# Servo motor for a robot axis

**Who and why**
- Drive suppliers buy our motors for robot builders, who bolt them to their gear cases. They want one sealed unit that drives, holds and reports position.

**Performance**
- 2.5 N·m rated, 7.5 N·m peak, up to 4,500 rpm
- Torque ripple at most 3 % of rated torque
- Hold 2.5 N·m with all power off
- Position within one turn to 10 arc minutes
- 20,000 h at full speed and rated torque
- Signal to the controller before the winding overheats

**Must fit**
- Flange IEC 60072 F100: 80 mm pilot, four 7 mm holes on a 100 mm circle
- Output teeth for the customer's wheel: 12 teeth, module 1.25, 20° helix, profile shift 0.35, 20 mm wide, ending 36 mm from the flange face
- Inverter: 270 V between lines, 4.5 A continuous, 12.5 A peak
- Holding circuit: 24 V, 1.2 A
- Controller input: two-pole resolver, 7 V, 10 kHz
- One 10 mm power cable and two 8.5 mm signal cables, leaving toward the flange; the second signal cable serves the next axis and may leave left or right

**Size and mass**
- At most 220 mm behind the flange face, 120 mm wide, 175 mm high
- At most 6.5 kg

**Environment and service**
- Any attitude, up to 45 °C, IP65, gear oil at the flange
- Cables and position zero can be reached with the motor on the robot

**Business**
- 2,000 a year
- Factory cost at most €320
- We turn, mill, grind, cut gears, wind and assemble. Regional suppliers offer forging, sand, die and investment casting, extrusion, stamping, sheet metal, plastics, rubber, sintering, heat treatment and coating.

The designer's answer:

## What the teeth do to the motor

The pitch diameter is 12 × 1.25 / cos 20° = 16.0 mm. Peak torque gives 7.5 / 0.00798 = 940 N along the pitch circle, about 1,010 N with the separating force, and 940 × tan 20° = 342 N of thrust that reverses with the torque. The middle of the teeth lies 26 mm outside the flange face. This overhung load sizes the shaft and front bearing.

Rated power is 2.5 × 471 rad/s = 1,180 W. A hanging arm adds the second case: 2.5 N·m held without power.

## Layout inside 220 mm

| Choice | Taken | Alternative | Why it loses |
|---|---|---|---|
| Field | Neodymium magnets, 38 mm stack | Ferrite magnets | About a third of the flux needs some 114 mm of stack; 76 mm more makes the motor about 273 mm long |
| Brake | In the front shield | Behind the rear bearing | Bearing span falls from 131 to 94 mm; peak front bearing load rises from 1,320 to 1,440 N |
| Teeth | Cut on the shaft | Keyed pinion on a 10 mm stub | Root diameter is 13.7 mm; under a 1.4 mm keyway only 0.45 mm of wall remains |
| Smooth torque | Magnet rows stepped | Skewed stack | Twisted slots hinder the formed liners and drawn-in coils |

The front brake has a price: its leads must run back through the stack, and reaching it means opening the motor.

## Torque from a 90 mm stator

The rotor is 50 mm across the magnets. Rated torque asks for 2.5 / (2π × 0.025² × 0.038) = 17 kPa of shear at its surface, and peak torque for 50 kPa. Six poles face 18 slots. Nine coils of 64 turns, three in series per phase, should need 3.7 A rated and 11 A peak when warm; this is an estimate to be tested.

Each pole has three magnet segments, stepped by 6.67°, a third of a slot pitch, so the cogging of the three rows largely cancels. At 4,500 rpm a 7 g segment pulls outward with about 36 N. A 0.4 mm aramid band holds it and leaves 0.6 mm of running clearance.

The stack is shrunk into an aluminium housing with at least 0.10 mm of interference. With both at 97 °C, unequal expansion takes 90 × 11.5 × 10⁻⁶ × 77 = 0.08 mm, so the fit survives. At about 116 °C throughout it would be gone, so a dowel in a closed pocket also stops the stack turning. Three thermistor beads, one in each phase, trip at 140 °C.

## Shaft, bearings and oil

The shaft neck behind the teeth is 13.5 mm. At its root the peak radial load gives 1,010 N × 21 mm / 241 mm³ = 88 MPa in bending, and the thrust at the pitch circle adds at most 14 MPa. The notch effect of its 1.2 mm radius, about 1.7, makes this some 175 MPa; the steel endures about 500 MPa in bending. Case-hardening steel serves both the teeth and the seal track.

The 6204 front bearing takes the thrust. A shoulder holds its outer ring on one side and the brake's pilot on the other. The 6202 at the rear floats against a 60 N wave washer, so heat can lengthen the shaft freely. A double-lip fluororubber seal faces the oil. Its track is 19.9 mm, so the 20 mm bearing slides past without marking it.

## Holding without power

Six springs are compressed from 20 to 14.2 mm. At 9.1 N/mm each gives about 52 N, together 315 N. They clamp a friction disc on both faces. These are relieved by 0.2 mm inside a 48 mm circle, so the disc rubs at a mean radius of 27 mm: 2 × 0.3 × 315 N × 27 mm = 5.1 N·m. If friction falls to 0.17, 2.9 N·m remains.

A 24 V coil lifts the armature by 0.2 mm. Estimated pull with a hot coil and low voltage is 520 N new and 410 N at a 0.25 mm gap. Three spacers set the gap, so their length, the disc and the armature have close thickness limits. At worst these add 0.05 mm and leave nothing for wear, so each gap must be measured and corrected at assembly.

## Connections under one cover

The resolver sits at the rear, inside the 70 mm opening of the connection box. With the cover off, its three clamps can be loosened to trim the zero. The shaft end reaches into the plane of the cover, so the cover has a 3.5 mm raised boss there.

Four M16 holes face the flange: two for the fixed cables, and one on each side for the next axis. A plug closes the unused one. The power cable carries phases, earth, brake and thermistors. Keyed plugs have service loops, so they lift out over the rim. The earth core is the longest, so it is the last to tear. A silicone bush protects the leads where they pass the rear shield.

## Processes for 2,000 a year

The cost aim settles the castings. A front shield milled from solid starts as a 103 × 100 × 66 mm block of 1.8 kg, most of which becomes chips. A pressure-casting die is hard to repay at this volume. Gravity dies suit it, but ask for 1.5° of draft, inside radii and stock on the fits. The housing has one section along its length, so it is extruded.

| Pieces | Material | Process |
|---|---|---|
| Both shields, connection box | Aluminium A356 | Gravity die cast, machined |
| Housing | Aluminium 6063-T6 | Extruded, sawn, bored |
| Cover | Steel DC01 | Laser cut, boss pressed |
| Laminations | M270-35A | Stamped |
| Slot liners, wedges, phase separators | PET laminate | Die cut, formed hot |
| Shaft | 16MnCr5 | Turned, hobbed, hardened, ground |
| Rotor sleeve, magnet body | 11SMnPb30 | Turned; keyway broached, pockets milled |
| Balancing discs | Aluminium 6061-T6 | Turned |
| Stop rings, brake spacers, resolver clamps | 11SMnPb30 | Turned |
| Rating plate | Aluminium 5052-H32 | Laser cut |
| Armature, brake plate | Steel S235 | Laser cut, drilled, ground |
| Friction disc | Phenolic compound | Pressed, faced, milled |
| Brake hub | Steel C45 | Turned, milled, broached |
| Coil former | PBT-GF30 V0 | Injection moulded |
| Cover gasket, lead bush | Sponge, silicone | Die cut, moulded |

Bearings, seals, magnets, resolver, wire, connectors, glands, spring washers, keys and screws are bought; the brake springs are coiled to size.

## Building and opening it

1. Wind and varnish the stack, shrink it into the hot housing and dowel it.
2. Fit hub, rotor sleeve, discs and magnets to the shaft; band, balance, and add the rear bearing.
3. Power the brake to free its disc, slide it over the teeth onto the hub, then fit the front bearing.
4. Put this group into the warmed front shield and fit brake screws and seal.
5. Hold the stator 25 mm off, plug in the brake, then close the motor with the rear shield and four tie screws.
6. Fit and trim the resolver, then fit box, cables and cover.

When the friction disc wears, the spacers are faced again; a disc that has lost 0.15 mm from a face is replaced, while its relief still stands clear. That needs a workshop.

## Check against the brief

| Target | Verdict |
|---|---|
| 2.5 / 7.5 N·m, 4,500 rpm at 45 °C | To be tested, above all for heating |
| Inverter limits | To be tested; estimates are 3.7 A, 11 A and 255 V at peak |
| Ripple 3 % | To be tested; estimate 1.5 % |
| Hold 2.5 N·m | Not yet shown at worst: a dry disc gives 5.1 N·m at a friction of 0.3, but 2.6 N·m at 0.17 with the weakest springs; the compound's lowest friction must be measured, and another compound chosen if it is lower still |
| Brake circuit 24 V, 1.2 A | Current met: 23 W / 24 V = 0.96 A; hot lifting to be tested |
| 10 arc minutes | To be tested as fitted; the resolver is rated at 7 |
| 20,000 h | To be tested; bearing fatigue estimate 34,000 h, but grease life when hot and wear of the seal lip are still to be worked out |
| Overheating signal | To be tested: each phase has a bead that trips at 140 °C, but at peak current the beads lag behind the wire, so the controller needs a time limit for it, yet to be calculated |
| Flange, teeth, resolver input | Met: 80 mm pilot, four 7 mm holes on 100 mm; 12 teeth, module 1.25, 20°, shift 0.35, 20 mm wide, ending at 36 mm; two poles, 7 V, 10 kHz; the tooth tips are cut 0.17 mm short, to keep a tough core under the case |
| Cables and exits | Met: three glands, for one 10 mm and two 8.5 mm cables, a free choice of side |
| 220 × 120 × 175 mm | Met: 197 mm over the cover screws, 109 wide, 159 high |
| 6.5 kg | To be weighed; the pieces add up to about 5.6 kg, without leads, varnish and potting |
| IP65, oil, any attitude | To be tested; every joint has a seal |
| Service on the robot | Met for cables and zero; the brake needs removal |
| €320 | Not costed, so quotes are needed before release; gravity castings, the extruded housing and as-hobbed teeth serve it |

Two smaller points also stay open. As-hobbed flanks may run louder than honed ones. The upper side bosses of the box are thick beside its 3.5 mm wall; the foundry must settle how to feed or chill them against pores.

## Reserve under a hanging arm

If weak springs and low friction come together, the arm could sink onto someone. The springs are coiled to within 10 % of their force, so the weakest six give 283 N. On a disc that rubs over its full face, at 25 mm, they would hold only 2.4 N·m at a friction of 0.17. The relieved disc holds 2 × 0.17 × 283 N × 27 mm = 2.6 N·m. That is still only 0.1 N·m over the target, so the disc must stay free of oil. Once the shaft seal wears, only the front bearing's own seals keep oil away. A drain between them would work only in some attitudes and could let water in, so a regular holding test must be agreed with the robot builders.

The strongest six springs give 347 N. The coil's estimated 410 N, hot, on low voltage and at the 0.25 mm gap, still lifts them, and its current stays at 0.96 A. The price is a narrower ring, which wears sooner: 11 cm² rubs on the brake plate instead of 19.

design.py (build123d, millimetres) builds the pieces and their assembly, and ends with product, the parts list, where each made piece names the folder of its shop programs. Its other words: bodies: what moves as one, the first standing still; joins: how the copies of a body hold; joints: a tree, each at 0 in the pose drawn; after: joints that move first; stops: copies that meet at the end of a range; springs: their two ends; cables: drawn only; order: each copy with the way it comes from, and how far; show: about six seconds of the product at work; stands: false if it is held, hung or bolted down; mounted: what a wall, door or bench holds; part_of: the larger machine; in_place: wound, tied or threaded where it sits; yearly: how many are made in a year; spec: the ratings, loads, sizes and flows of such a product; drives: what moves each axis; tolerances: datums, sizes and fits that matter, by piece. Part 1 of 3:

FILE: design.py
"""Servo motor for a robot axis: six poles, 90 mm stator, 38 mm stack, with holding brake, resolver and connection box.

Each piece is built with z along the shaft, toward the pinion, and y toward the glands.
"""
import math

from build123d import *


# Fits, drafts and fasteners
LEAD_IN = 0.5  # chamfer on bores, spigots and shaft shoulders
EDGE_BREAK = 0.4  # chamfer on the cut edges of castings that a hand or a lead meets
PRESS = 0.03  # interference of pressed seats
SLIP = 0.04  # clearance of spigots, off the shaft
GLUE_GAP = 0.03
DRAFT, MOULD_DRAFT = 1.5, 1  # degrees, on castings and on mouldings
CAST_R, FOOT_R = 2, 1.5  # inside corners of the castings
TAP_DRILL = {3: 2.5, 4: 3.3, 5: 4.2, 16: 14.5}
CLEAR = {3: 3.4, 4: 4.5, 5: 5.5}
CAP_HEAD = {3: (5.5, 2.5), 4: (7, 3), 5: (8.5, 4)}  # ISO 4762: head diameter, key
DOWEL_D, DOWEL_L, DOWEL_HOLE, DOWEL_PLAY = 3, 8, 5, 0.3  # ISO 2338

# Cover and its gasket
BOX_W, BOX_TOP, BOX_BOTTOM = 109, 101, 58  # top and bottom from the shaft axis
BOX_ARCH_R, BOX_CORNER_R = 70, 10
COVER_T = 2
BOSS_D, BOSS_H, BOSS_ROOT_R, BOSS_TOP_D = 54, 3.5, 2, 37
COVER_SCREW, COVER_SCREW_L = 5, 14
COVER_SCREWS = [(0, 94), (47, 39), (-47, 39), (46.5, -30), (-46.5, -30)]
GASKET_T, GASKET_GAP, GASKET_W = 3, 2, 6  # closed-cell sponge, squeezed by a third
STOP_D, STOP_GRIP, GASKET_LOBE_R = 8, 0.2, 7  # rings in the gasket, through which the screws clamp and earth the cover
SCREW_BOSS_R, NOOK_R = 6, 4

# Connection box: z = 0 at the rim
BOX_DEPTH, BOX_PAD, BOX_EDGE_R = 30, 1, 3
BOX_WALL = 3.5
BOX_FLOOR = BOX_DEPTH - BOX_PAD - BOX_WALL
GLAND_HOLES = {"power": (12.5, 84), "resolver": (-12.5, 78.5), "next axis": (-32, 68), "spare": (32, 68)}
GLAND_THREAD, GLAND_PITCH, GLAND_THREAD_L, GLAND_PAD_R = 16, 1.5, 8, 10.5  # EN 60423 M16 x 1.5
BOX_SCREW, BOX_SCREW_L, BOX_SCREW_R, BOX_SCREW_SPOT = 4, 12, 39.5, 8
BOX_SCREW_SEAT = BOX_FLOOR + 0.5
POST_TOP, POST_R = 16.5, 4  # posts for the sockets and the earth screw
EARTH_AT, EARTH_SCREW, EARTH_SCREW_L, EARTH_TURN = (0, 56), 4, 8, 78
TAG_T, TAG_BARREL, TAG_NECK, LOCK_WASHER_T = 0.75, 3.3, 7, 0.9  # M4 ring terminal and DIN 127 washer

# Glands and cables
GLAND_D, GLAND_L, GLAND_FLATS, GLAND_HEX, GLAND_HEX_T, GLAND_NECK = 18, 19, 16, 17, 3, 0.5
GLAND_BORE, GLAND_CHAMBER, GLAND_SEAL_AT, GLAND_SEAL_L = 11, 14, 6, 7
GLAND_RING_BORE, GLAND_GROOVE_D, GLAND_SEAT_D, GLAND_SEAT_DEEP, GLAND_SEAT_EDGE = 13.5, 13.8, 16.2, 2.2, 0.3  # an O-ring under each shoulder, squeezed by a fifth
BLANK_COLLAR_D, BLANK_COLLAR_T = 20, 1.5
GLAND_SCREW_L = GLAND_L + GLAND_NECK - GLAND_SEAL_AT - GLAND_SEAL_L
POWER_CABLE, SIGNAL_CABLE = 10, 8.5
JACKET_IN = 6  # the jackets reach so far past the glands, so that no core lies on brass
PHASE_LEAD, PAIR_LEAD, THIN_LEAD = 1.8, 1.8, 1.1

# Connectors: ways in a row and their pitch; y = 0 at the back of the socket, z = 0 on the posts
POWER_WAYS, POWER_PITCH, SIGNAL_WAYS, SIGNAL_PITCH = 4, 4.2, 6, 2.5
SOCKET_X, SOCKET_Y = 19, 40
SOCKET_W, SOCKET_H, SOCKET_L, SOCKET_WALL, SOCKET_DEEP = 19, 11, 17, 1, 9
EAR_X, EAR_Y, EAR_T, SOCKET_SCREW, SOCKET_SCREW_L = 13, 6, 2, 3, 8
PLUG_L, LATCH_W, LATCH_T, BARB = 7, 4, 1, 0.6
LOOP_R, PLUG_LOOP_Y, SOCKET_LOOP_Y = 8, 74, 30  # service loops: plugs and sockets lift out over the rim of the box

# Housing: z = 0 at its rear end
HOUSING_D, HOUSING_L = 100, 87
RIB_ACROSS, RIB_W, RIB_R, RIB_ROOT_R = 103, 60, 3, 5
TIE_X, TIE_Y, TIE_SCREW, TIE_SCREW_L, TIE_SPOT_D, TIE_SPOT_DEEP = 46.5, 20, 5, 100, 9, 2
HOUSING_BORE, REGISTER_D, REGISTER_L, TIE_HOLE = 88, 91, 6.5, 5.8
JOINT_DOWEL = (48.5, 0)
PLATE_L, PLATE_W, PLATE_T, PLATE_Z = 54, 24, 0.5, 44.5
RIVET_D, RIVET_L, RIVET_Y, RIVET_HOLE = 2, 4, 24.5, 4

# Spigots of both shields, with their O-rings
SPIGOT_L, SPIGOT_BORE, SPIGOT_D = 6, 82, REGISTER_D - 0.1
RING_BORE, RING_CORD, RING_GROOVE_D, RING_GROOVE_W = 88, 1.5, 88.7, 2

# Rear shield: z = 0 on the housing
REAR_LUG_T, REAR_NECK_L = 7, 15
REAR_NECK_D, REAR_WEB = 92, 5
BOX_SPIGOT_D, BOX_SPIGOT_L = 70, 5
BOX_RING_BORE, BOX_GROOVE_D, BOX_GROOVE_DEEP = 84, 85, 1.15  # O-ring outside the screws of the box
REAR_HUB_D, REAR_HUB_END, WAVE_SEAT, REAR_HOLE = 45, 5, -8, 28
REAR_BOSS_R, REAR_BOSS_OUT = 5, 1  # the bosses stand a little outside their holes
LEAD_SLOT_R, LEAD_SLOT_W, LEAD_SLOT_FROM, LEAD_SLOT_ARC = 30.5, 5, 45, 30
BUSH_WALL, BUSH_COLLAR, BUSH_BEAD, BUSH_GRIP = 1, 1, 0.5, 0.2
REAR_END = -REAR_NECK_L - BOX_SPIGOT_L

# Resolver, size 21, and its clamps
RESOLVER_D, RESOLVER_FLANGE, RESOLVER_BODY, RESOLVER_L, RESOLVER_RECESS = 52.4, 5, 48, 25, 3
RESOLVER_ROTOR_D, RESOLVER_GAP, RESOLVER_BORE = 32, 0.3, 12
CLAMP_R, CLAMP_FROM, CLAMP_SCREW, CLAMP_SCREW_L = 29.5, 30, 3, 12
CLAMP_D, CLAMP_T, CLAMP_FOOT_D, CLAMP_EDGE, CLAMP_NIP = 10, 4, 6, 0.3, 0.15
CLAMP_FOOT_L = RESOLVER_FLANGE - RESOLVER_RECESS - CLAMP_NIP  # the lip bears first at any size within tolerance, and the heel lands after 1.5 degrees of tilt
NUT_THREAD, NUT_PITCH, NUT_T, NUT_FLATS = 10, 1, 5, 16  # ISO 8675

# Front shield: z = 0 on the housing
BAND_L, FRONT_LUG_L, LUG_EDGE_R, NECK_D, NECK_FROM, NECK_ROOT_R = 8.5, 12, 2.5, 89, 13, 1
BAND_EDGE_R, BAND_FOOT_R = 5, 5  # the band blends into the neck
FRONT_L, FLANGE_T, FLANGE_W, FLANGE_CLIP = 57, 7.5, 95, 11.5
BOLT_CIRCLE, BOLT_HOLE = 100, 7  # IEC 60072 flange F100
BOLT_SEAT_D, BOLT_RELIEF_R, BOLT_RELIEF_L = 13, 25, 12  # the neck is relieved by 1 beside each hole, for an ISO 7089 M6 washer
PILOT_D, PILOT_L = 80, 3  # IEC 60072 flange F100
FLANGE_RING_BORE, FLANGE_RING_CORD, FLANGE_GROOVE_D, FLANGE_GROOVE_W, FLANGE_GROOVE_DEEP = 82, 2, 83, 2.7, 1.5
BRAKE_SEAT, FRONT_CORE_D, FRONT_HUB_D, BRAKE_BOSS_R = 33, 80, 57, 5
FRONT_BEARING_Z, BEARING_RELIEF_D, BEARING_RELIEF_L, SEAL_LIP_D = 36, 40, 1, 31
FLANGE_BACK = FRONT_L - FLANGE_T

# Bearings (bore, outside, width, inner ring), seal, wave washer, circlips and keys
FRONT_BEARING, REAR_BEARING = (20, 47, 14, 28.6), (15, 35, 11, 21.4)  # 6204 and 6202, sealed, clearance C3
JOURNAL_FIT, FIXED_FIT, FLOAT_FIT = 0.01, 0.02, 0.02  # k5 on the shaft, N7 for the fixed ring, G6 for the floating ring
FLOAT_SEAT_BAND = [-0.011, 0.005]  # under and over the size of the floating seat: G6
FRONT_SEAT_D = FRONT_BEARING[1] - FIXED_FIT
SEAL_OD, SEAL_W = 35, 7
TRACK_D, TRACK_LEAD_D, TRACK_LEAD_L = FRONT_BEARING[0] - 0.1, 17.5, 3  # DIN 3760: within h11, with its lead-in; bearing and circlip pass clear of the seal's track
WAVE_OD, WAVE_ID, WAVE_T, WAVE_HIGH = 34.6, 29, 0.4, 1.7
WAVE_BITE = 0.15  # into each seat; free, the washer is 3 high
CLIP_T, CLIP_SLOT, FRONT_CLIP_GROOVE, HUB_CLIP_GROOVE = 1.2, 1.3, 19, 21  # DIN 471
SHAFT_SHIM_D, SHAFT_SHIM_T, BORE_SHIM_BORE, BORE_SHIM_T = 28, 0.5, 37, 0.5  # DIN 988, picked by thickness at assembly
BEARING_NIP = 0.03  # by so much the brake's pilot and its shim clamp the outer ring before the brake is down on its seat
KEY_B, KEY_IN_SHAFT, KEY_IN_HUB, KEYWAY_R, ROTOR_KEY_L, HUB_KEY_L = 6, 3.5, 2.8, 0.5, 28, 14  # DIN 6885
RESOLVER_KEY_B, RESOLVER_KEY_IN_SHAFT, RESOLVER_KEY_IN_HUB, RESOLVER_KEY_L = 4, 2.5, 1.8, 12  # DIN 6885

# Stator
STATOR_D, STATOR_BORE, SHEET_T, SHEETS, SLOTS = 90, 52, 0.35, 108, 18
STATOR_FIT = 0.1  # shrunk in; the least interference, still tight when the thermistors trip
STACK_BAND, STACK_SEAT_BAND = [0, 0.095], [-0.035, 0]  # under and over: the sheets grow as their die wears, and the seat is M7
PIN_Y, PIN_NOTCH_X, PIN_NOTCH_W = 7.5, -42.2, DOWEL_D + SLIP  # a dowel under the rating plate holds the stack when the housing is hot
KEYED_FROM, KEYED_SHEETS = 78, 11  # only these sheets have its notch: a closed pocket near the shoulder, with room for the scatter of the sheets
TOOTH_W, SLOT_MOUTH, SLOT_FROM, SLOT_CENTRE, SLOT_NOOK_R = 4.8, 2.2, 27, 35.5, 0.2
NOTCH_AT, NOTCH_W, NOTCH_R = 50, 5, 41.6  # way for the brake leads
NOTCH_NOOK_R, LEAD_SLEEVE_H, LEAD_SLEEVE_WALL, LEAD_SLEEVE_OUT = 1, 2.3, 0.4, 6
LINER_T, LINER_OUT, LINER_FROM = 0.25, 2, SLOT_FROM + SLOT_NOOK_R
WEDGE_T, WEDGE_CENTRE, WEDGE_TO = 0.35, 29.1, 31.5  # a U that laps inside the liner: 4 mm of creepage from wire to iron
COIL_SPAN, COIL_FROM, END_TURN_IN, END_TURN_OUT = 3, 20, 30.3, 38.9
END_TURN_W, END_TURN_FROM, END_TURN_TO = 5, 4, 15
SEPARATOR_L = 15
PHASES, PTC_D, PTC_L, PTC_DEEP = 3, 3, 4, 7  # one bead is buried in an end turn of each phase
SLOT_PITCH = 360 / SLOTS
SLOT_R = SLOT_CENTRE * math.sin(math.radians(SLOT_PITCH / 2)) - TOOTH_W / 2
WEDGE_R = WEDGE_CENTRE * math.sin(math.radians(SLOT_PITCH / 2)) - TOOTH_W / 2 - LINER_T
STACK_L = SHEETS * SHEET_T
PIN_Z = (HOUSING_L - STACK_L) / 2 + (KEYED_FROM + KEYED_SHEETS / 2) * SHEET_T  # in the middle of its pocket

# Rotor
POLES, ROTOR_L, SLEEVE_D, ROTOR_SEAT_D = 6, 38, 43, 20
MAGNET_D, MAGNET_W, MAGNET_L, MAGNET_ROWS, BAND_T, BALANCE_T, BALANCE_EDGE = 50, 20.5, 12.6, 3, 0.4, 4, 0.3
ROTOR_SEAT_BAND = [-0.002, 0.011]  # under and over the pressed size: r6, for the sleeve's H7
ROW_STEP = SLOT_PITCH / MAGNET_ROWS  # the rows are stepped over one slot pitch: cogging 0.5 % and ripple 1.5 % of the rated torque

# Brake: z = 0 on the pole face of the magnet body
BRAKE_D, BRAKE_L, BRAKE_BORE, BRAKE_RING_R = 78, 23, 28, 34.5
BRAKE_PILOT_L, SHIM_STEP = FRONT_BEARING_Z - BRAKE_SEAT - BORE_SHIM_T + BEARING_NIP, 0.3  # the pilot is the cap of the front bearing; a step centres its shim
BRAKE_PILOT_D = FRONT_SEAT_D - 0.1
POCKET_IN, POCKET_OUT, POCKET_DEEP = 44, 60, 18
POLE_STEP = 0.08  # the inner pole stands back, so that remanence can't hold the armature
FORMER_L, FORMER_WALL, FORMER_PLAY, BRAKE_COIL_D = 17, 1, 0.3, 58.5
AIR_GAP, ARMATURE_T, ARMATURE_BORE, DISC_D, DISC_T, BRAKE_PLATE_T, BRAKE_PLATE_BORE = 0.2, 5.8, 29, 61, 5, 2.8, 36
SPRINGS, SPRING_D, SPRING_WIRE, SPRING_COILS, SPRING_FREE, SPRING_HOLE, SPRING_DEEP = 6, 6, 1, 9, 20, 6.3, 14
SPACER_FROM, SPACER_D, SPACER_BORE, SPACER_PLAY, SPACER_EDGE = 30, 6, 3.2, 0.1, 0.2
PLATE_SCREW, PLATE_SCREW_L, PLATE_SCREW_HEAD = 3, 20, 6.72
MOUNT_FROM, MOUNT_SCREW, MOUNT_SCREW_L, MOUNT_NOTCH = 90, 4, 30, 8.5
BRAKE_LEAD_AT, BRAKE_LEAD_W, BRAKE_LEAD_DEEP = 165, 6, 10
BRAKE_SOCKET_R, BRAKE_SOCKET_H, BRAKE_SOCKET_L, BRAKE_SOCKET_IN, BRAKE_SOCKET_WALL = 36, 5, 15, 4, 0.6  # potted in the lead slot
BRAKE_PLUG_IN, BRAKE_PLUG_L, BRAKE_BARB = 7, 4, 0.3
HUB_BORE, HUB_FLATS, HUB_D, HUB_L, HUB_COLLAR, HUB_PLAY, HUB_BACK = 22, 28, 34, 17, 5, 0.08, 0.5
HUB_LEAD_IN, DISC_LEAD_IN, DISC_NOOK_R = 1, 1, 3
DISC_RELIEF_D, DISC_RELIEF = 48, 0.2  # both faces stand back inside this circle, so that the disc rubs at a mean radius of 27 and not of 25
SPACER_L = AIR_GAP + ARMATURE_T + DISC_T  # the spacers set the gap, and are faced again when the disc has worn
FACED_BAND, GROUND_BAND = 0.02, 0.01  # plus or minus at a face: of spacers and disc, and of the armature

# Shaft and pinion
THREAD_L, THREAD_RELIEF_D, THREAD_RELIEF_W, RELIEF_W, RELIEF_DEEP = 7, 8.5, 2, 1.3, 0.25
REAR_SHOULDER_D, COLLAR_D, PINION_NECK_D, PINION_NECK_L, PINION_NECK_R, PINION_L, SHAFT_OUT = 19, 26, 13.5, 11, 1.2, 20, 36
MODULE, TEETH, HELIX, SHIFT, PRESSURE_ANGLE, BACKLASH = 1.25, 12, 20, 0.35, 20, 0.1
CENTRE_D = 4  # centre holes, 60 degrees
PITCH_D = MODULE * TEETH / math.cos(math.radians(HELIX))
PINION_D = 19  # the tips are shortened to a land of 0.7, so that they keep a tough core under the case
PINION_ROOT_D = PITCH_D - 2 * MODULE * (1.25 - SHIFT)

# Stations along the shaft, from the outer face of the cover
BOX_AT = COVER_T + GASKET_GAP
GLAND_AT = BOX_AT + BOX_DEPTH
HOUSING_AT = GLAND_AT + REAR_NECK_L
FRONT_AT = HOUSING_AT + HOUSING_L
MIDDLE = HOUSING_AT + HOUSING_L / 2
STACK_AT = MIDDLE - STACK_L / 2
RESOLVER_AT = HOUSING_AT + REAR_END + RESOLVER_RECESS - RESOLVER_L
REAR_BEARING_AT = HOUSING_AT + WAVE_SEAT + WAVE_HIGH
FRONT_BEARING_AT = FRONT_AT + FRONT_BEARING_Z
BRAKE_AT = FRONT_AT + BRAKE_SEAT - BRAKE_L
HUB_AT = BRAKE_AT - AIR_GAP - ARMATURE_T - HUB_BACK - HUB_L
SHAFT_AT = RESOLVER_AT - NUT_T - 1.5

# The steps of the shaft, from its rear end
RESOLVER_STEP = RESOLVER_AT + RESOLVER_L - SHAFT_AT
REAR_STEP = REAR_BEARING_AT + REAR_BEARING[2] - SHAFT_AT
ROTOR_MIDDLE = MIDDLE - SHAFT_AT
ROTOR_STEP = ROTOR_MIDDLE + ROTOR_L / 2 + BALANCE_T
ROTOR_SEAT_FROM = ROTOR_MIDDLE - ROTOR_L / 2 - BALANCE_T - 2
HUB_FROM = HUB_AT - SHAFT_AT
HUB_STEP = HUB_FROM + HUB_L
FRONT_STEP = FRONT_BEARING_AT - SHAFT_AT
FRONT_CLIP_FROM = FRONT_STEP + FRONT_BEARING[2] + SHAFT_SHIM_T + CLIP_T - CLIP_SLOT  # the circlip bears on the far wall of its groove
SHAFT_L = FRONT_AT + FRONT_L + SHAFT_OUT - SHAFT_AT
JOURNAL_END = SHAFT_L - PINION_L - PINION_NECK_L
# Ground seats: diameter, from, to
SEATS = [
    (RESOLVER_BORE - 0.02, THREAD_L + THREAD_RELIEF_W, RESOLVER_STEP - RELIEF_W),
    (REAR_BEARING[0] + JOURNAL_FIT, RESOLVER_STEP, REAR_STEP - RELIEF_W),
    (ROTOR_SEAT_D + PRESS, ROTOR_SEAT_FROM, ROTOR_STEP - RELIEF_W),
    (HUB_BORE - 0.02, ROTOR_STEP, HUB_STEP - RELIEF_W),
    (FRONT_BEARING[0] + JOURNAL_FIT, FRONT_STEP + RELIEF_W, FRONT_CLIP_FROM),
    (TRACK_D, FRONT_CLIP_FROM + CLIP_SLOT, JOURNAL_END),
]
# Grooves: diameter, from, width
GROOVES = [
    (THREAD_RELIEF_D, THREAD_L, THREAD_RELIEF_W),
    *[(round(d, 1) - 2 * RELIEF_DEEP, end, RELIEF_W) for d, _, end in SEATS[:4]],
    (HUB_CLIP_GROOVE, HUB_FROM - CLIP_SLOT, CLIP_SLOT),
    (FRONT_BEARING[0] - 2 * RELIEF_DEEP, FRONT_STEP, RELIEF_W),
    (FRONT_CLIP_GROOVE, FRONT_CLIP_FROM, CLIP_SLOT),
]
# Keyways, all in one plane: radius of the floor, middle, length, width
KEYWAYS = [
    (ROTOR_SEAT_D / 2 - KEY_IN_SHAFT, ROTOR_MIDDLE, ROTOR_KEY_L, KEY_B),
    (HUB_BORE / 2 - KEY_IN_SHAFT, HUB_FROM + HUB_L / 2, HUB_KEY_L, KEY_B),
    (RESOLVER_BORE / 2 - RESOLVER_KEY_IN_SHAFT, RESOLVER_STEP - RESOLVER_L / 2, RESOLVER_KEY_L, RESOLVER_KEY_B),
]

UP = (Align.CENTER, Align.CENTER, Align.MIN)
DOWN = (Align.CENTER, Align.CENTER, Align.MAX)
TAPER = math.tan(math.radians(DRAFT))


def polar(radius, angle):
    return radius * math.cos(math.radians(angle)), radius * math.sin(math.radians(angle))


def circle_of(radius, count, first=0):
    return [polar(radius, first + k * 360 / count) for k in range(count)]


TIES = [(sx * TIE_X, sy * TIE_Y) for sx, sy in ((1, 1), (-1, 1), (-1, -1), (1, -1))]
BOX_SCREWS = circle_of(BOX_SCREW_R, 4, 45)
BOX_DOWEL = (0, -BOX_SCREW_R)
CLAMPS = circle_of(CLAMP_R, 3, CLAMP_FROM)
BOLTS = circle_of(BOLT_CIRCLE / 2, 4, 45)
BOLT_RELIEFS = circle_of((BOLT_CIRCLE - BOLT_SEAT_D) / 2 + BOLT_RELIEF_R, 4, 45)
MOUNTS = circle_of(BRAKE_RING_R, 3, MOUNT_FROM)
SPACERS = circle_of(BRAKE_RING_R, 3, SPACER_FROM)
SPRING_SEATS = circle_of(BRAKE_RING_R, SPRINGS)
SOCKET_POSTS = [(side * SOCKET_X + ear * EAR_X, SOCKET_Y + EAR_Y) for side in (1, -1) for ear in (1, -1)]


def section(points, rounds=()):
    """Half a section through the axis, from (radius, z) points; rounds: (index of a corner, radius)."""
    with BuildSketch(Plane.XZ) as half:
        with BuildLine():
            Polyline(*points, close=True)
        make_face()
        for k, radius in rounds:
            fillet(half.vertices().sort_by_distance(points[k])[0], radius)
    return half.sketch


def bush(outer, bore, length, edge=LEAD_IN):
    """Half section of a ring with all four edges chamfered."""
    a, b = bore / 2, outer / 2
    return section([(a + edge, 0), (b - edge, 0), (b, edge), (b, length - edge), (b - edge, length), (a + edge, length), (a, length - edge), (a, edge)])


def round_body(outline, feet=()):
    """A solid of revolution from its (radius, z) outline; feet: the corners that get a casting's radius."""
    with BuildPart() as body:
        revolve(section([*outline, (0, outline[-1][1]), (0, outline[0][1])], [(k, FOOT_R) for k in feet]), Axis.Z)
    return body.part


def post(top, foot, height):
    """A cast post from its top at z = 0 to the floor, which it meets in a radius."""
    return round_body([(top, 0), (foot, height), (foot + CAST_R, height), (foot + CAST_R, height + 1)], [1])


def tapped(size, thread, drilled):
    """A blind tapped hole that goes down from z = 0, with the drill's point."""
    r = TAP_DRILL[size] / 2
    with BuildPart() as hole:
        revolve(section([(0, 0), (size / 2, 0), (size / 2, -thread), (r, -thread), (r, -drilled), (0, -drilled - 0.6 * r)]), Axis.Z)
    return hole.part


def depths(engaged, pitch):
    """Tapped and drilled depth for a screw that goes in so far."""
    thread = math.ceil(2 * (engaged + 1.5 * pitch)) / 2
    return thread, thread + math.ceil(4 * pitch) / 2


COVER_TAP = depths(COVER_SCREW_L - BOX_AT, 0.8)
SOCKET_TAP = depths(SOCKET_SCREW_L - EAR_T, 0.5)
EARTH_TAP = depths(EARTH_SCREW_L - TAG_T - LOCK_WASHER_T, 0.7)
BOX_TAP = depths(BOX_SCREW_L - (BOX_DEPTH - BOX_SCREW_SEAT), 0.7)
MOUNT_TAP = depths(MOUNT_SCREW_L - BRAKE_L, 0.7)
PLATE_TAP = depths(PLATE_SCREW_L - BRAKE_PLATE_T - SPACER_L, 0.5)


# ---------------------------------------------------------------- box and cover
def box_outline(inset=0):
    """Two arches joined by straight sides."""
    half, r = BOX_W / 2 - inset, BOX_ARCH_R - inset
    rise = math.sqrt(r * r - half * half)
    top, bottom = BOX_TOP - BOX_ARCH_R + rise, BOX_ARCH_R - BOX_BOTTOM - rise
    with BuildSketch() as outline:
        with BuildLine():
            ThreePointArc((half, top), (0, BOX_TOP - inset), (-half, top))
            Line((-half, top), (-half, bottom))
            ThreePointArc((-half, bottom), (0, inset - BOX_BOTTOM), (half, bottom))
            Line((half, bottom), (half, top))
        make_face()
        fillet(outline.vertices(), BOX_CORNER_R - inset)
    return outline.sketch


def box_opening(inset, lobe=SCREW_BOSS_R):
    """The room inside a rim of that width, with a lobe round each cover screw."""
    with BuildSketch() as opening:
        add(box_outline(inset))
        with Locations(*COVER_SCREWS):
            Circle(lobe, mode=Mode.SUBTRACT)
        offset(amount=-NOOK_R)
        offset(amount=NOOK_R)
    return opening.sketch


def boss_face(depth):
    """Half section of the cover's face at that depth in the sheet: the flat, a small root radius and a wide shoulder."""
    run = (BOSS_D - BOSS_TOP_D) / 2
    radii = (run * run + BOSS_H * BOSS_H) / (2 * BOSS_H)
    slope = math.asin(run / radii)
    root, crown = BOSS_ROOT_R + depth, radii - BOSS_ROOT_R - depth
    turn = (BOSS_D / 2 - root * math.sin(slope), root * math.cos(slope) - BOSS_ROOT_R)
    with BuildLine() as face:
        flat = Line((0, depth - BOSS_H), (BOSS_TOP_D / 2, depth - BOSS_H))
        shoulder = RadiusArc(flat @ 1, turn, -crown)
        RadiusArc(shoulder @ 1, (BOSS_D / 2, depth), root)
    return face.line


def boss_section(depth, up_to):
    with BuildSketch(Plane.XZ) as half:
        with BuildLine():
            add(boss_face(depth))
            Polyline((BOSS_D / 2, depth), (BOSS_D / 2, up_to), (0, up_to), (0, depth - BOSS_H))
        make_face()
    return half.sketch


def make_cover():
    with BuildPart() as cover:
        extrude(box_outline(), COVER_T)
        revolve(boss_section(0, COVER_T), Axis.Z)
        revolve(boss_section(COVER_T, 2 * COVER_T), Axis.Z, mode=Mode.SUBTRACT)
        with Locations(*COVER_SCREWS):
            Hole(CLEAR[COVER_SCREW] / 2)
    return cover.part


def make_cover_gasket():
    with BuildPart() as gasket:
        with BuildSketch():
            add(box_outline())
            add(box_opening(GASKET_W, GASKET_LOBE_R), mode=Mode.SUBTRACT)
            with Locations(*COVER_SCREWS):
                Circle((STOP_D - STOP_GRIP) / 2, mode=Mode.SUBTRACT)
        extrude(amount=GASKET_T)
    return gasket.part


def make_stop_ring():
    with BuildPart() as ring:
        revolve(bush(STOP_D, CLEAR[COVER_SCREW], GASKET_GAP, SPACER_EDGE), Axis.Z)
    return ring.part


def box_outside(stock=0):
    """The box as cast, solid, with stock on the rim and on the pads for glands and motor."""
    with BuildPart() as box:
        with BuildSketch(Plane.XY.offset(-stock)):
            add(box_outline(-stock * TAPER))
        extrude(amount=BOX_DEPTH - BOX_PAD + stock, taper=DRAFT)
        fillet(box.edges().group_by(Axis.Z)[-1], BOX_EDGE_R)
        pad = BOX_PAD + stock
        with Locations((0, 0, BOX_DEPTH - BOX_PAD)):
            Cone(REAR_NECK_D / 2 + BOX_PAD, REAR_NECK_D / 2 - stock, pad, align=UP)
            with Locations(*GLAND_HOLES.values()):
                Cone(GLAND_PAD_R + 0.2 * BOX_PAD, GLAND_PAD_R - 0.2 * stock, pad, align=UP)
    return box.part


def box_room(stock=0):
    """The room in the box as cast, with stock on the posts."""
    with BuildPart() as room:
        with BuildSketch(Plane.XY.offset(-stock)):
            add(box_opening(BOX_WALL - stock * TAPER, SCREW_BOSS_R - stock * TAPER))
        extrude(amount=BOX_FLOOR + stock, taper=DRAFT)
        fillet(room.edges().group_by(Axis.Z)[-1], CAST_R)
        high, pad = BOX_FLOOR - POST_TOP, GLAND_THREAD_L - BOX_PAD - BOX_WALL
        with Locations((0, 0, POST_TOP - stock)):
            with Locations(*SOCKET_POSTS):
                add(post(POST_R - 0.1 * stock, POST_R + 0.1 * high, high + stock), mode=Mode.SUBTRACT)
            with Locations(EARTH_AT):
                add(post(POST_R + 0.5 - 0.1 * stock, POST_R + 0.5 + 0.1 * high, high + stock), mode=Mode.SUBTRACT)
        with Locations((0, 0, BOX_FLOOR - pad)), Locations(*GLAND_HOLES.values()):
            add(post(GLAND_PAD_R + 0.5, GLAND_PAD_R + 1.5, pad), mode=Mode.SUBTRACT)
    return room.part


def make_connection_box():
    with BuildPart() as box:
        add(box_outside())
        add(box_room(), mode=Mode.SUBTRACT)
        chamfer(box.edges().group_by(Axis.Z)[0], EDGE_BREAK)
        chamfer([edge for edge in box.edges().group_by(Axis.Z)[-1] if abs(edge.radius - GLAND_PAD_R) < 1e-4], EDGE_BREAK)
        r = BOX_SPIGOT_D / 2
        revolve(section([(0, BOX_FLOOR - 1), (r, BOX_FLOOR - 1), (r, BOX_DEPTH - LEAD_IN), (r + LEAD_IN, BOX_DEPTH), (0, BOX_DEPTH)]), Axis.Z, mode=Mode.SUBTRACT)
        with Locations(*GLAND_HOLES.values()):
            Hole(GLAND_THREAD / 2)
            with Locations((0, 0, BOX_DEPTH)):
                seat = GLAND_SEAT_D / 2
                add(round_body([(seat + GLAND_SEAT_EDGE, 0), (seat, -GLAND_SEAT_EDGE), (seat, -GLAND_SEAT_DEEP)]), mode=Mode.SUBTRACT)
        with Locations(BOX_DOWEL):
            Hole((DOWEL_D + DOWEL_PLAY) / 2)
        with Locations((0, 0, BOX_SCREW_SEAT)), Locations(*BOX_SCREWS):
            Hole(CLEAR[BOX_SCREW] / 2, BOX_DEPTH)
            Cylinder(BOX_SCREW_SPOT / 2, 2, align=DOWN, mode=Mode.SUBTRACT)
        with Locations(*COVER_SCREWS):
            add(tapped(COVER_SCREW, *COVER_TAP), rotation=(180, 0, 0), mode=Mode.SUBTRACT)
        with Locations((0, 0, POST_TOP)):
            with Locations(*SOCKET_POSTS):
                add(tapped(SOCKET_SCREW, *SOCKET_TAP), rotation=(180, 0, 0), mode=Mode.SUBTRACT)
            with Locations(EARTH_AT):
                add(tapped(EARTH_SCREW, *EARTH_TAP), rotation=(180, 0, 0), mode=Mode.SUBTRACT)
    return box.part


# ---------------------------------------------------------------- housing and shields
def housing_outline(across=RIB_ACROSS):
    """A round with a flat rib on each side."""
    with BuildSketch() as outline:
        Circle(HOUSING_D / 2)
        Rectangle(across, RIB_W)
        corners = [v for v in outline.vertices() if abs(abs(v.Y) - RIB_W / 2) < 1e-4]
        fillet([v for v in corners if abs(v.X) > across / 2 - 1e-4], RIB_R)
        fillet([outline.vertices().sort_by_distance(v)[0] for v in corners if abs(v.X) < across / 2 - 1e-4], RIB_ROOT_R)
    return outline.sketch


STACK_SHOULDER = (HOUSING_L + STACK_L) / 2


def make_housing():
    with BuildPart() as housing:
        with BuildSketch():
            add(housing_outline())
            with Locations(*TIES):
                Circle(TIE_HOLE / 2, mode=Mode.SUBTRACT)
        extrude(amount=HOUSING_L)
        register, seat, bore, end = REGISTER_D / 2, STATOR_D / 2, HOUSING_BORE / 2, HOUSING_L
        revolve(section([(0, 0), (register + LEAD_IN, 0), (register, 2 * LEAD_IN), (register, REGISTER_L), (seat, REGISTER_L + 2 * LEAD_IN), (seat, STACK_SHOULDER), (bore, STACK_SHOULDER),
                         (bore, end - REGISTER_L), (register, end - REGISTER_L), (register, end - 2 * LEAD_IN), (register + LEAD_IN, end), (0, end)]), Axis.Z, mode=Mode.SUBTRACT)
        with Locations((*JOINT_DOWEL, 0), (*JOINT_DOWEL, HOUSING_L)):
            Hole((DOWEL_D + DOWEL_PLAY) / 2, DOWEL_HOLE)
        with Locations(*[(-RIB_ACROSS / 2, side * RIVET_Y, PLATE_Z) for side in (1, -1)]):
            Cylinder(RIVET_D / 2, RIVET_HOLE, rotation=(0, 90, 0), align=UP, mode=Mode.SUBTRACT)
        with Locations((-RIB_ACROSS / 2, PIN_Y, PIN_Z)):
            Cylinder((DOWEL_D - PRESS) / 2, DOWEL_L, rotation=(0, 90, 0), align=UP, mode=Mode.SUBTRACT)
    return housing.part


def make_rating_plate():
    with BuildPart() as plate:
        with BuildSketch():
            RectangleRounded(PLATE_W, PLATE_L, 1)
            with Locations((0, RIVET_Y), (0, -RIVET_Y)):
                Circle(RIVET_D / 2 + 0.2, mode=Mode.SUBTRACT)
        extrude(amount=PLATE_T)
    return plate.part


def spigot(way):
    """Outline of a shield's spigot from the joint face to its tip, with the O-ring's groove; way: 1 toward the pinion."""
    r, groove, a, b = SPIGOT_D / 2, RING_GROOVE_D / 2, (SPIGOT_L - RING_GROOVE_W) / 2, (SPIGOT_L + RING_GROOVE_W) / 2
    return [(x, way * z) for x, z in [(r, 0), (r, a), (groove, a), (groove, b), (r, b), (r, SPIGOT_L - LEAD_IN), (r - LEAD_IN, SPIGOT_L)]]


def rear_room(stock=0):
    """The ring-shaped room in the rear shield as cast, between wall and bearing hub."""
    top, floor = SPIGOT_L + stock, REAR_WEB - REAR_NECK_L
    wall = [(SPIGOT_BORE / 2 - (SPIGOT_L - z) * TAPER, z) for z in (top, floor)]
    hub = [(REAR_HUB_D / 2 + (REAR_HUB_END - z) * TAPER, z) for z in (floor, REAR_HUB_END + stock)]
    with BuildPart() as room:
        revolve(section([*wall, *hub, (0, REAR_HUB_END + stock), (0, top)], [(1, CAST_R), (2, CAST_R)]), Axis.Z)
        with Locations((0, 0, floor)), Locations(*[Vector(xy) * (1 + REAR_BOSS_OUT / BOX_SCREW_R) for xy in (*BOX_SCREWS, BOX_DOWEL)]):
            Cone(REAR_BOSS_R + 0.5, REAR_BOSS_R, -floor - 0.5, align=UP, mode=Mode.SUBTRACT)
        fillet(room.edges(Select.NEW), FOOT_R)
    return room.part


def lead_slot(width):
    with BuildSketch() as slot:
        SlotArc(Edge.make_three_point_arc(*[polar(LEAD_SLOT_R, LEAD_SLOT_FROM + k * LEAD_SLOT_ARC / 2) for k in range(3)]), width)
    return slot.sketch


def make_lead_bush():
    with BuildPart() as liner:
        extrude(lead_slot(LEAD_SLOT_W + BUSH_GRIP), BOX_SPIGOT_L + REAR_WEB, dir=(0, 0, 1))
        with BuildSketch(Plane.XY.offset(BOX_SPIGOT_L + REAR_WEB)):
            add(lead_slot(LEAD_SLOT_W + 2 * BUSH_BEAD))
        extrude(amount=BUSH_COLLAR, dir=(0, 0, 1))
        extrude(lead_slot(LEAD_SLOT_W + 2 * BUSH_COLLAR), BUSH_COLLAR, dir=(0, 0, -1))
        extrude(lead_slot(LEAD_SLOT_W + BUSH_GRIP - 2 * BUSH_WALL), REAR_NECK_L, both=True, mode=Mode.SUBTRACT)
    return liner.part


def make_rear_shield():
    neck, pilot, recess, bore = REAR_NECK_D / 2, (BOX_SPIGOT_D - SLIP) / 2, (RESOLVER_D + SLIP) / 2, (REAR_BEARING[1] + FLOAT_FIT) / 2
    with BuildPart() as shield:
        extrude(housing_outline(), REAR_LUG_T, dir=(0, 0, -1), taper=-DRAFT)
        revolve(section([(0, REAR_END), (pilot - LEAD_IN, REAR_END), (pilot, REAR_END + LEAD_IN), (pilot, -REAR_NECK_L), (neck - LEAD_IN, -REAR_NECK_L), (neck, LEAD_IN - REAR_NECK_L),
                         (neck, 0), *spigot(1), (0, SPIGOT_L)]), Axis.Z)
        add(rear_room(), mode=Mode.SUBTRACT)
        revolve(section([(0, REAR_END), (recess + LEAD_IN, REAR_END), (recess, REAR_END + LEAD_IN), (recess, REAR_END + RESOLVER_RECESS), (REAR_HOLE / 2, REAR_END + RESOLVER_RECESS),
                         (REAR_HOLE / 2, WAVE_SEAT), (bore, WAVE_SEAT), (bore, REAR_HUB_END - LEAD_IN), (bore + LEAD_IN, REAR_HUB_END), (0, REAR_HUB_END)]), Axis.Z, mode=Mode.SUBTRACT)
        with BuildSketch(Plane.XY.offset(REAR_END)):
            add(lead_slot(LEAD_SLOT_W))
        extrude(amount=BOX_SPIGOT_L + REAR_WEB, mode=Mode.SUBTRACT)
        with Locations((0, 0, -REAR_NECK_L)):
            add(tube(BOX_GROOVE_D + 2 * RING_GROOVE_W, BOX_GROOVE_D, BOX_GROOVE_DEEP), mode=Mode.SUBTRACT)
        with Locations((0, 0, TIE_SPOT_DEEP - REAR_LUG_T)), Locations(*TIES):
            Hole(CLEAR[TIE_SCREW] / 2)
            Cylinder(TIE_SPOT_D / 2, TIE_SPOT_DEEP, align=DOWN, mode=Mode.SUBTRACT)
        with Locations(*CLAMPS):
            Hole(CLAMP_SCREW / 2)
        with Locations((0, 0, -REAR_NECK_L)), Locations(*BOX_SCREWS):
            add(tapped(BOX_SCREW, *BOX_TAP), rotation=(180, 0, 0), mode=Mode.SUBTRACT)
        with Locations((*BOX_DOWEL, -REAR_NECK_L)):
            Cylinder((DOWEL_D - PRESS) / 2, DOWEL_HOLE, align=UP, mode=Mode.SUBTRACT)
        with Locations(JOINT_DOWEL):
            Cylinder((DOWEL_D - PRESS) / 2, DOWEL_HOLE, align=DOWN, mode=Mode.SUBTRACT)
    return shield.part


def flange_outline():
    with BuildSketch() as outline:
        Rectangle(FLANGE_W, FLANGE_W)
        chamfer(outline.vertices(), FLANGE_CLIP)
        fillet(outline.vertices(), 3)
    return outline.sketch


def front_neck(stock=0):
    """Band, lugs and neck of the front shield as cast, from the joint face to the flange."""
    with BuildPart() as lug:
        with BuildSketch(Plane.YZ.offset(RIB_ACROSS / 2)) as end:
            RectangleRounded(RIB_W, 2 * FRONT_LUG_L, LUG_EDGE_R + 0.5)
        extrude(amount=-RIB_ACROSS / 2, taper=-1)
        fillet(lug.faces().sort_by(Axis.X)[-1].edges(), LUG_EDGE_R)
        mirror(about=Plane.YZ)
    with BuildPart() as neck:
        revolve(section([(0, -stock), (HOUSING_D / 2, -stock), (HOUSING_D / 2, BAND_L), (NECK_D / 2, NECK_FROM), (NECK_D / 2, FLANGE_BACK), (0, FLANGE_BACK)], [(2, BAND_EDGE_R), (3, BAND_FOOT_R)]), Axis.Z)
        add(lug.part)
        with BuildSketch(Plane.XY.offset(-stock)):
            add(housing_outline(RIB_ACROSS - 5))
        extrude(amount=BAND_L - BAND_EDGE_R / 2 + stock)
        split(bisect_by=Plane.XY.offset(-stock))
    return neck.part


def front_flange():
    """The drafted flange, with its rim and its bolt holes chamfered on both faces."""
    with BuildPart() as flange:
        extrude(flange_outline(), FLANGE_T, taper=DRAFT)
        with Locations(*BOLTS):
            Hole(BOLT_HOLE / 2)
        levels = flange.edges().group_by(Axis.Z)
        chamfer(levels[0] + levels[-1], EDGE_BREAK)
    return flange.part


def front_room(stock=0):
    """The room for the brake in the front shield as cast, round the bearing hub and three screw bosses."""
    mouth, seat = -SPIGOT_L - stock, BRAKE_SEAT - stock
    wall = [(FRONT_CORE_D / 2 - (z + SPIGOT_L) * TAPER, z) for z in (mouth, FLANGE_BACK)]
    hub = [(FRONT_HUB_D / 2 + (z - BRAKE_SEAT) * TAPER, z) for z in (FLANGE_BACK, seat)]
    with BuildPart() as room:
        revolve(section([*wall, *hub, (0, seat), (0, mouth)], [(1, CAST_R), (2, CAST_R)]), Axis.Z)
        with BuildSketch(Plane.XY.offset(seat)):
            with PolarLocations(BRAKE_RING_R, 3, MOUNT_FROM):
                Rectangle(20, 2 * (BRAKE_BOSS_R - stock * TAPER))
        extrude(amount=FLANGE_BACK - seat, taper=-DRAFT, mode=Mode.SUBTRACT)
        fillet([edge for edge in room.edges(Select.NEW) if edge.center().Z > seat + 1 or math.hypot(*tuple(edge.center())[:2]) > BRAKE_RING_R], FOOT_R)
    return room.part


FRONT_END = FRONT_L + PILOT_L
BEARING_SHOULDER = FRONT_BEARING_Z + FRONT_BEARING[2]
SEAL_SEAT = FRONT_END - SEAL_W - 0.5


def make_front_shield():
    bore, pilot, root = FRONT_SEAT_D / 2, PILOT_D / 2, NECK_D / 2
    with BuildPart() as shield:
        add(front_neck())
        with Locations((0, 0, FLANGE_BACK)):
            add(front_flange())
        fillet(shield.edges().filter_by(GeomType.CIRCLE).filter_by(lambda e: abs(e.radius - root) < 1e-4 and abs(e.center().Z - FLANGE_BACK) < 1e-4), NECK_ROOT_R)
        revolve(section([(0, 0), *spigot(-1), (0, -SPIGOT_L)]), Axis.Z)
        revolve(section([(0, FRONT_L), (pilot, FRONT_L), (pilot, FRONT_END - LEAD_IN), (pilot - LEAD_IN, FRONT_END), (0, FRONT_END)]), Axis.Z)
        add(front_room(), mode=Mode.SUBTRACT)
        revolve(section([(0, -SPIGOT_L), (SPIGOT_BORE / 2 + LEAD_IN, -SPIGOT_L), (SPIGOT_BORE / 2, LEAD_IN - SPIGOT_L), (SPIGOT_BORE / 2, BRAKE_SEAT), (bore + LEAD_IN, BRAKE_SEAT), (bore, BRAKE_SEAT + LEAD_IN),
                         (bore, BEARING_SHOULDER), (BEARING_RELIEF_D / 2, BEARING_SHOULDER), (BEARING_RELIEF_D / 2, BEARING_SHOULDER + BEARING_RELIEF_L),
                         (SEAL_LIP_D / 2, BEARING_SHOULDER + BEARING_RELIEF_L), (SEAL_LIP_D / 2, SEAL_SEAT), (SEAL_OD / 2, SEAL_SEAT),
                         (SEAL_OD / 2, FRONT_END - 2 * LEAD_IN), (SEAL_OD / 2 + 0.3, FRONT_END), (0, FRONT_END)]), Axis.Z, mode=Mode.SUBTRACT)
        with BuildSketch(Plane.XY.offset(FRONT_L)):
            Circle(FLANGE_GROOVE_D / 2 + FLANGE_GROOVE_W)
            Circle(FLANGE_GROOVE_D / 2, mode=Mode.SUBTRACT)
        extrude(amount=-FLANGE_GROOVE_DEEP, mode=Mode.SUBTRACT)
        with Locations((0, 0, FLANGE_BACK)), Locations(*BOLT_RELIEFS):
            Cylinder(BOLT_RELIEF_R, BOLT_RELIEF_L, align=DOWN, mode=Mode.SUBTRACT)
        with Locations(*TIES):
            Cylinder(TIE_SCREW / 2, FRONT_LUG_L + 1, align=UP, mode=Mode.SUBTRACT)
        with Locations(JOINT_DOWEL):
            Cylinder((DOWEL_D - PRESS) / 2, DOWEL_HOLE, align=UP, mode=Mode.SUBTRACT)
        with Locations((0, 0, BRAKE_SEAT)), Locations(*MOUNTS):
            add(tapped(MOUNT_SCREW, *MOUNT_TAP), rotation=(180, 0, 0), mode=Mode.SUBTRACT)
    return shield.part


# ---------------------------------------------------------------- stator
def slot_half_width(radius, inset=0):
    half = math.radians(SLOT_PITCH / 2)
    return radius * math.tan(half) - (TOOTH_W / 2 + inset) / math.cos(half)


def slot_room(inset, start):
    """A pear-shaped slot along +x from the radius start, so far inside the iron."""
    r, half = SLOT_R - inset, slot_half_width(start, inset)
    x, y = polar(r, 90 + SLOT_PITCH / 2)
    with BuildSketch() as room:
        with BuildLine():
            Polyline((SLOT_CENTRE + x, y), (start, half), (start, -half), (SLOT_CENTRE + x, -y))
            ThreePointArc((SLOT_CENTRE + x, -y), (SLOT_CENTRE + r, 0), (SLOT_CENTRE + x, y))
        make_face()
    return room.sketch


def wedge_room(inset):
    """The narrow end of the lined slot, rounded toward its mouth, so far inside the liner."""
    r, half = WEDGE_R - inset, slot_half_width(WEDGE_TO, LINER_T + inset)
    x, y = polar(r, 90 + SLOT_PITCH / 2)
    with BuildSketch() as room:
        with BuildLine():
            Polyline((WEDGE_CENTRE + x, -y), (WEDGE_TO, -half), (WEDGE_TO, half), (WEDGE_CENTRE + x, y))
            ThreePointArc((WEDGE_CENTRE + x, y), (WEDGE_CENTRE - r, 0), (WEDGE_CENTRE + x, -y))
        make_face()
    return room.sketch


def stator_slot():
    """The slot with its mouth."""
    with BuildSketch() as slot:
        add(slot_room(0, SLOT_FROM))
        with Locations((SLOT_FROM, 0)):
            Rectangle(4, SLOT_MOUTH)
        fillet([v for v in slot.vertices() if abs(v.X - SLOT_FROM) < 1e-4], SLOT_NOOK_R)
    return slot.sketch


def stack_notches(keyed):
    """The way for the brake leads and, in a keyed sheet, the notch for the dowel; both lie behind teeth."""
    with BuildSketch() as notches:
        with PolarLocations(NOTCH_R + NOTCH_W / 2, 1, NOTCH_AT):
            RectangleRounded(NOTCH_W, NOTCH_W, NOTCH_NOOK_R)
        if keyed:
            with Locations((PIN_NOTCH_X, PIN_Y)):
                RectangleRounded(3.5, PIN_NOTCH_W, 0.3, align=(Align.MAX, Align.CENTER))
    return notches.sketch


def make_lamination(keyed=False):
    with BuildPart() as lamination:
        with BuildSketch():
            Circle((STATOR_D + STATOR_FIT) / 2)
            Circle(STATOR_BORE / 2, mode=Mode.SUBTRACT)
            with PolarLocations(0, SLOTS):
                add(stator_slot(), mode=Mode.SUBTRACT)
            add(stack_notches(keyed), mode=Mode.SUBTRACT)
        extrude(amount=SHEET_T)
    return lamination.part


def make_keyed_lamination():
    return make_lamination(keyed=True)

def make_slot_liner():
    with BuildPart() as liner:
        with BuildSketch():
            add(slot_room(0, LINER_FROM))
            add(slot_room(LINER_T, LINER_FROM), mode=Mode.SUBTRACT)
        extrude(amount=STACK_L / 2 + LINER_OUT, both=True)
    return liner.part


def make_slot_wedge():
    with BuildPart() as wedge:
        with BuildSketch():
            add(wedge_room(0))
            add(wedge_room(WEDGE_T), mode=Mode.SUBTRACT)
        extrude(amount=STACK_L / 2 + LINER_OUT, both=True)
    return wedge.part


def make_lead_sleeve():
    """Sleeving, pressed flat in the notch of the stack."""
    with BuildPart() as sleeve:
        with BuildSketch():
            RectangleRounded(LEAD_SLEEVE_H, NOTCH_W + PRESS, NOTCH_NOOK_R)
            offset(amount=-LEAD_SLEEVE_WALL, mode=Mode.SUBTRACT)
        extrude(amount=STACK_L / 2 + LEAD_SLEEVE_OUT, both=True)
    return sleeve.part


COIL_ARC = COIL_SPAN * SLOT_PITCH
END_TURN_MIDDLE = (END_TURN_IN + END_TURN_OUT) / 2
END_TURN = Edge.make_three_point_arc(polar(END_TURN_IN, 0), polar(END_TURN_MIDDLE, COIL_ARC / 2), polar(END_TURN_OUT, COIL_ARC))
SEPARATOR_R = END_TURN.radius + END_TURN_W / 2 + GLUE_GAP
SEPARATOR_ARC = math.degrees(SEPARATOR_L / SEPARATOR_R)


def make_phase_separator():
    """A strip of film, curved to lie between two end turns; the origin is the centre of its curve."""
    with BuildPart() as strip:
        revolve(section([(SEPARATOR_R, 0), (SEPARATOR_R + LINER_T, 0), (SEPARATOR_R + LINER_T, END_TURN_TO - END_TURN_FROM), (SEPARATOR_R, END_TURN_TO - END_TURN_FROM)]), Axis.Z, SEPARATOR_ARC)
    return strip.part


def make_stator_coil():
    """Two sides in slots a pole apart. Each end turn runs from the inside to the outside, so that the coils lap like scales."""
    with BuildPart() as coil:
        with BuildSketch(Plane.XY.offset(STACK_L / 2 + END_TURN_FROM)):
            SlotArc(END_TURN, END_TURN_W)
        extrude(amount=END_TURN_TO - END_TURN_FROM)
        fillet(coil.edges().group_by(Axis.Z)[-1], 1.5)
        with Locations((0, 0, STACK_L / 2 + LINER_OUT + 0.3)), Locations(END_TURN @ 0, END_TURN @ 1):
            Cylinder(END_TURN_W / 2 - 0.1, END_TURN_FROM, align=UP)
        with BuildSketch():
            with PolarLocations(0, 2, 0, 2 * COIL_ARC):
                add(slot_room(LINER_T, WEDGE_TO))
                add(wedge_room(WEDGE_T))
        extrude(amount=STACK_L / 2 + END_TURN_FROM - 0.3)
        mirror(about=Plane.XY)
    return coil.part


def make_sensor_coil():
    """A coil whose rear end turn is parted round a thermistor."""
    with BuildPart() as coil:
        add(make_stator_coil())
        with Locations((*polar(END_TURN_MIDDLE, COIL_ARC / 2), -STACK_L / 2 - END_TURN_TO)):
            Cylinder(PTC_D / 2 + GLUE_GAP, PTC_DEEP, align=UP, mode=Mode.SUBTRACT)
    return coil.part


def make_thermistor():
    with BuildPart() as bead:
        Cylinder(PTC_D / 2, PTC_L, align=DOWN)
        fillet(bead.edges().group_by(Axis.Z)[0], 0.3)
    return bead.part


# ---------------------------------------------------------------- shaft and rotor
def pinion_section():
    """The involute teeth, square to the axis; a gap lies on +x."""
    pressure = math.atan(math.tan(math.radians(PRESSURE_ANGLE)) / math.cos(math.radians(HELIX)))
    base, root, tip = PITCH_D / 2 * math.cos(pressure), PINION_ROOT_D / 2, PINION_D / 2
    half = (math.pi / 2 + 2 * SHIFT * math.tan(math.radians(PRESSURE_ANGLE))) / TEETH - BACKLASH / PITCH_D + math.tan(pressure) - pressure

    def flank(radius):
        roll = math.acos(min(base / radius, 1))
        return math.degrees(half - math.tan(roll) + roll)

    radii = [base + (tip - base) * f for f in (0, 0.2, 0.45, 0.7, 1)]
    side = [(root, flank(base) + 3), (root + 0.2, flank(base) + 0.8), *[(r, flank(r)) for r in radii]]
    with BuildSketch() as teeth:
        with BuildLine():
            for k in range(TEETH):
                middle = (k + 0.5) * 360 / TEETH
                rising = Spline(*[polar(r, middle - a) for r, a in side])
                falling = Spline(*[polar(r, middle + a) for r, a in side[::-1]])
                RadiusArc(rising @ 1, falling @ 0, -tip)
                RadiusArc(falling @ 1, polar(root, middle + 360 / TEETH - side[0][1]), -root)
        make_face()
    return teeth.sketch


def shaft_outline(stock=0):
    """The turned outline from the rear end to the pinion's end, as (radius, z), with grinding stock on the seats, and half as much on the hardened track."""
    resolver, rear, rotor, hub, front = [d / 2 + stock for d, _, _ in SEATS[:-1]]
    track = (TRACK_D + stock) / 2
    c, thread, shoulder, collar, neck, tip, teeth = LEAD_IN, NUT_THREAD / 2, REAR_SHOULDER_D / 2, COLLAR_D / 2, PINION_NECK_D / 2, PINION_D / 2, SHAFT_L - PINION_L

    def step(low, high, z, edge):
        return [(low, z), (high - edge, z), (high, z + edge)]

    return [(thread - 0.8, 0), (thread, 0.8), *step(thread, resolver, THREAD_L + THREAD_RELIEF_W, c + stock), *step(resolver, rear, RESOLVER_STEP, c + stock), *step(rear, shoulder, REAR_STEP, c),
            (shoulder, ROTOR_SEAT_FROM), (rotor, ROTOR_SEAT_FROM + 1.5 + 3 * stock), *step(rotor, hub, ROTOR_STEP, 0.3 + stock), *step(hub, collar, HUB_STEP, 0.3),
            (collar, FRONT_STEP - 0.3), (collar - 0.3, FRONT_STEP), (front, FRONT_STEP), (front, FRONT_CLIP_FROM), (track, FRONT_CLIP_FROM + CLIP_SLOT),
            (track, JOURNAL_END - TRACK_LEAD_L - 1.3 * stock), (TRACK_LEAD_D / 2, JOURNAL_END), (neck, JOURNAL_END), (neck, teeth), (tip, teeth), (tip, SHAFT_L - c), (tip - c, SHAFT_L)]


def key_seat(length, width):
    with BuildPart() as seat:
        with BuildSketch(Plane.YZ):
            SlotOverall(length, width - PRESS, rotation=90)
        extrude(amount=width)
        fillet(seat.edges().group_by(Axis.X)[0], KEYWAY_R)
    return seat.part


def make_shaft():
    centre = CENTRE_D / 2 * math.sqrt(3)
    twist = math.degrees(PINION_L * math.tan(math.radians(HELIX)) / (PITCH_D / 2))
    with BuildPart() as shaft:
        outline = [(0, centre), (CENTRE_D / 2, 0), *shaft_outline()[:-3], (0, SHAFT_L - PINION_L)]
        revolve(section(outline, [(outline.index((PINION_NECK_D / 2, JOURNAL_END)), PINION_NECK_R)]), Axis.Z)
        face = pinion_section().face().moved(Location((0, 0, SHAFT_L - PINION_L)))
        add(Solid.extrude_linear_with_rotation(face, (0, 0, SHAFT_L - PINION_L), (0, 0, PINION_L), twist))
        tip = PINION_D / 2
        revolve(section([(tip + 1, SHAFT_L - LEAD_IN - 1), (tip + 1, SHAFT_L + 1), (tip - LEAD_IN - 1, SHAFT_L + 1)]), Axis.Z, mode=Mode.SUBTRACT)
        revolve(section([(0, SHAFT_L - centre), (CENTRE_D / 2, SHAFT_L), (0, SHAFT_L)]), Axis.Z, mode=Mode.SUBTRACT)
        for d, start, width in GROOVES:
            revolve(section([(d / 2, start), (COLLAR_D, start), (COLLAR_D, start + width), (d / 2, start + width)]), Axis.Z, mode=Mode.SUBTRACT)
        for floor, middle, length, width in KEYWAYS:
            with Locations((floor, 0, middle)):
                add(key_seat(length, width), mode=Mode.SUBTRACT)
    return shaft.part


def keyway(bore, width=KEY_B, deep=KEY_IN_HUB):
    with BuildSketch() as way:
        Rectangle(bore / 2 + deep, width, align=(Align.MIN, Align.CENTER))
    return way.sketch


def make_rotor_sleeve():
    with BuildPart() as sleeve:
        revolve(bush(SLEEVE_D, ROTOR_SEAT_D, ROTOR_L), Axis.Z)
        extrude(keyway(ROTOR_SEAT_D), ROTOR_L, mode=Mode.SUBTRACT)
    return sleeve.part


def make_balancing_disc():
    with BuildPart() as disc:
        revolve(bush(MAGNET_D, ROTOR_SEAT_D, BALANCE_T, BALANCE_EDGE), Axis.Z)
    return disc.part


def make_magnet():
    with BuildPart() as magnet:
        with BuildSketch():
            Circle(MAGNET_D / 2)
            Circle(SLEEVE_D / 2 + GLUE_GAP, mode=Mode.SUBTRACT)
            Rectangle(MAGNET_D, MAGNET_W, align=(Align.MIN, Align.CENTER), mode=Mode.INTERSECT)
        extrude(amount=MAGNET_L / 2, both=True)
    return magnet.part


def tube(outer, bore, length):
    with BuildPart() as piece:
        with BuildSketch():
            Circle(outer / 2)
            Circle(bore / 2, mode=Mode.SUBTRACT)
        extrude(amount=length)
    return piece.part


def make_rotor_band():
    return tube(MAGNET_D + 2 * BAND_T, MAGNET_D + GLUE_GAP, ROTOR_L + BALANCE_T)
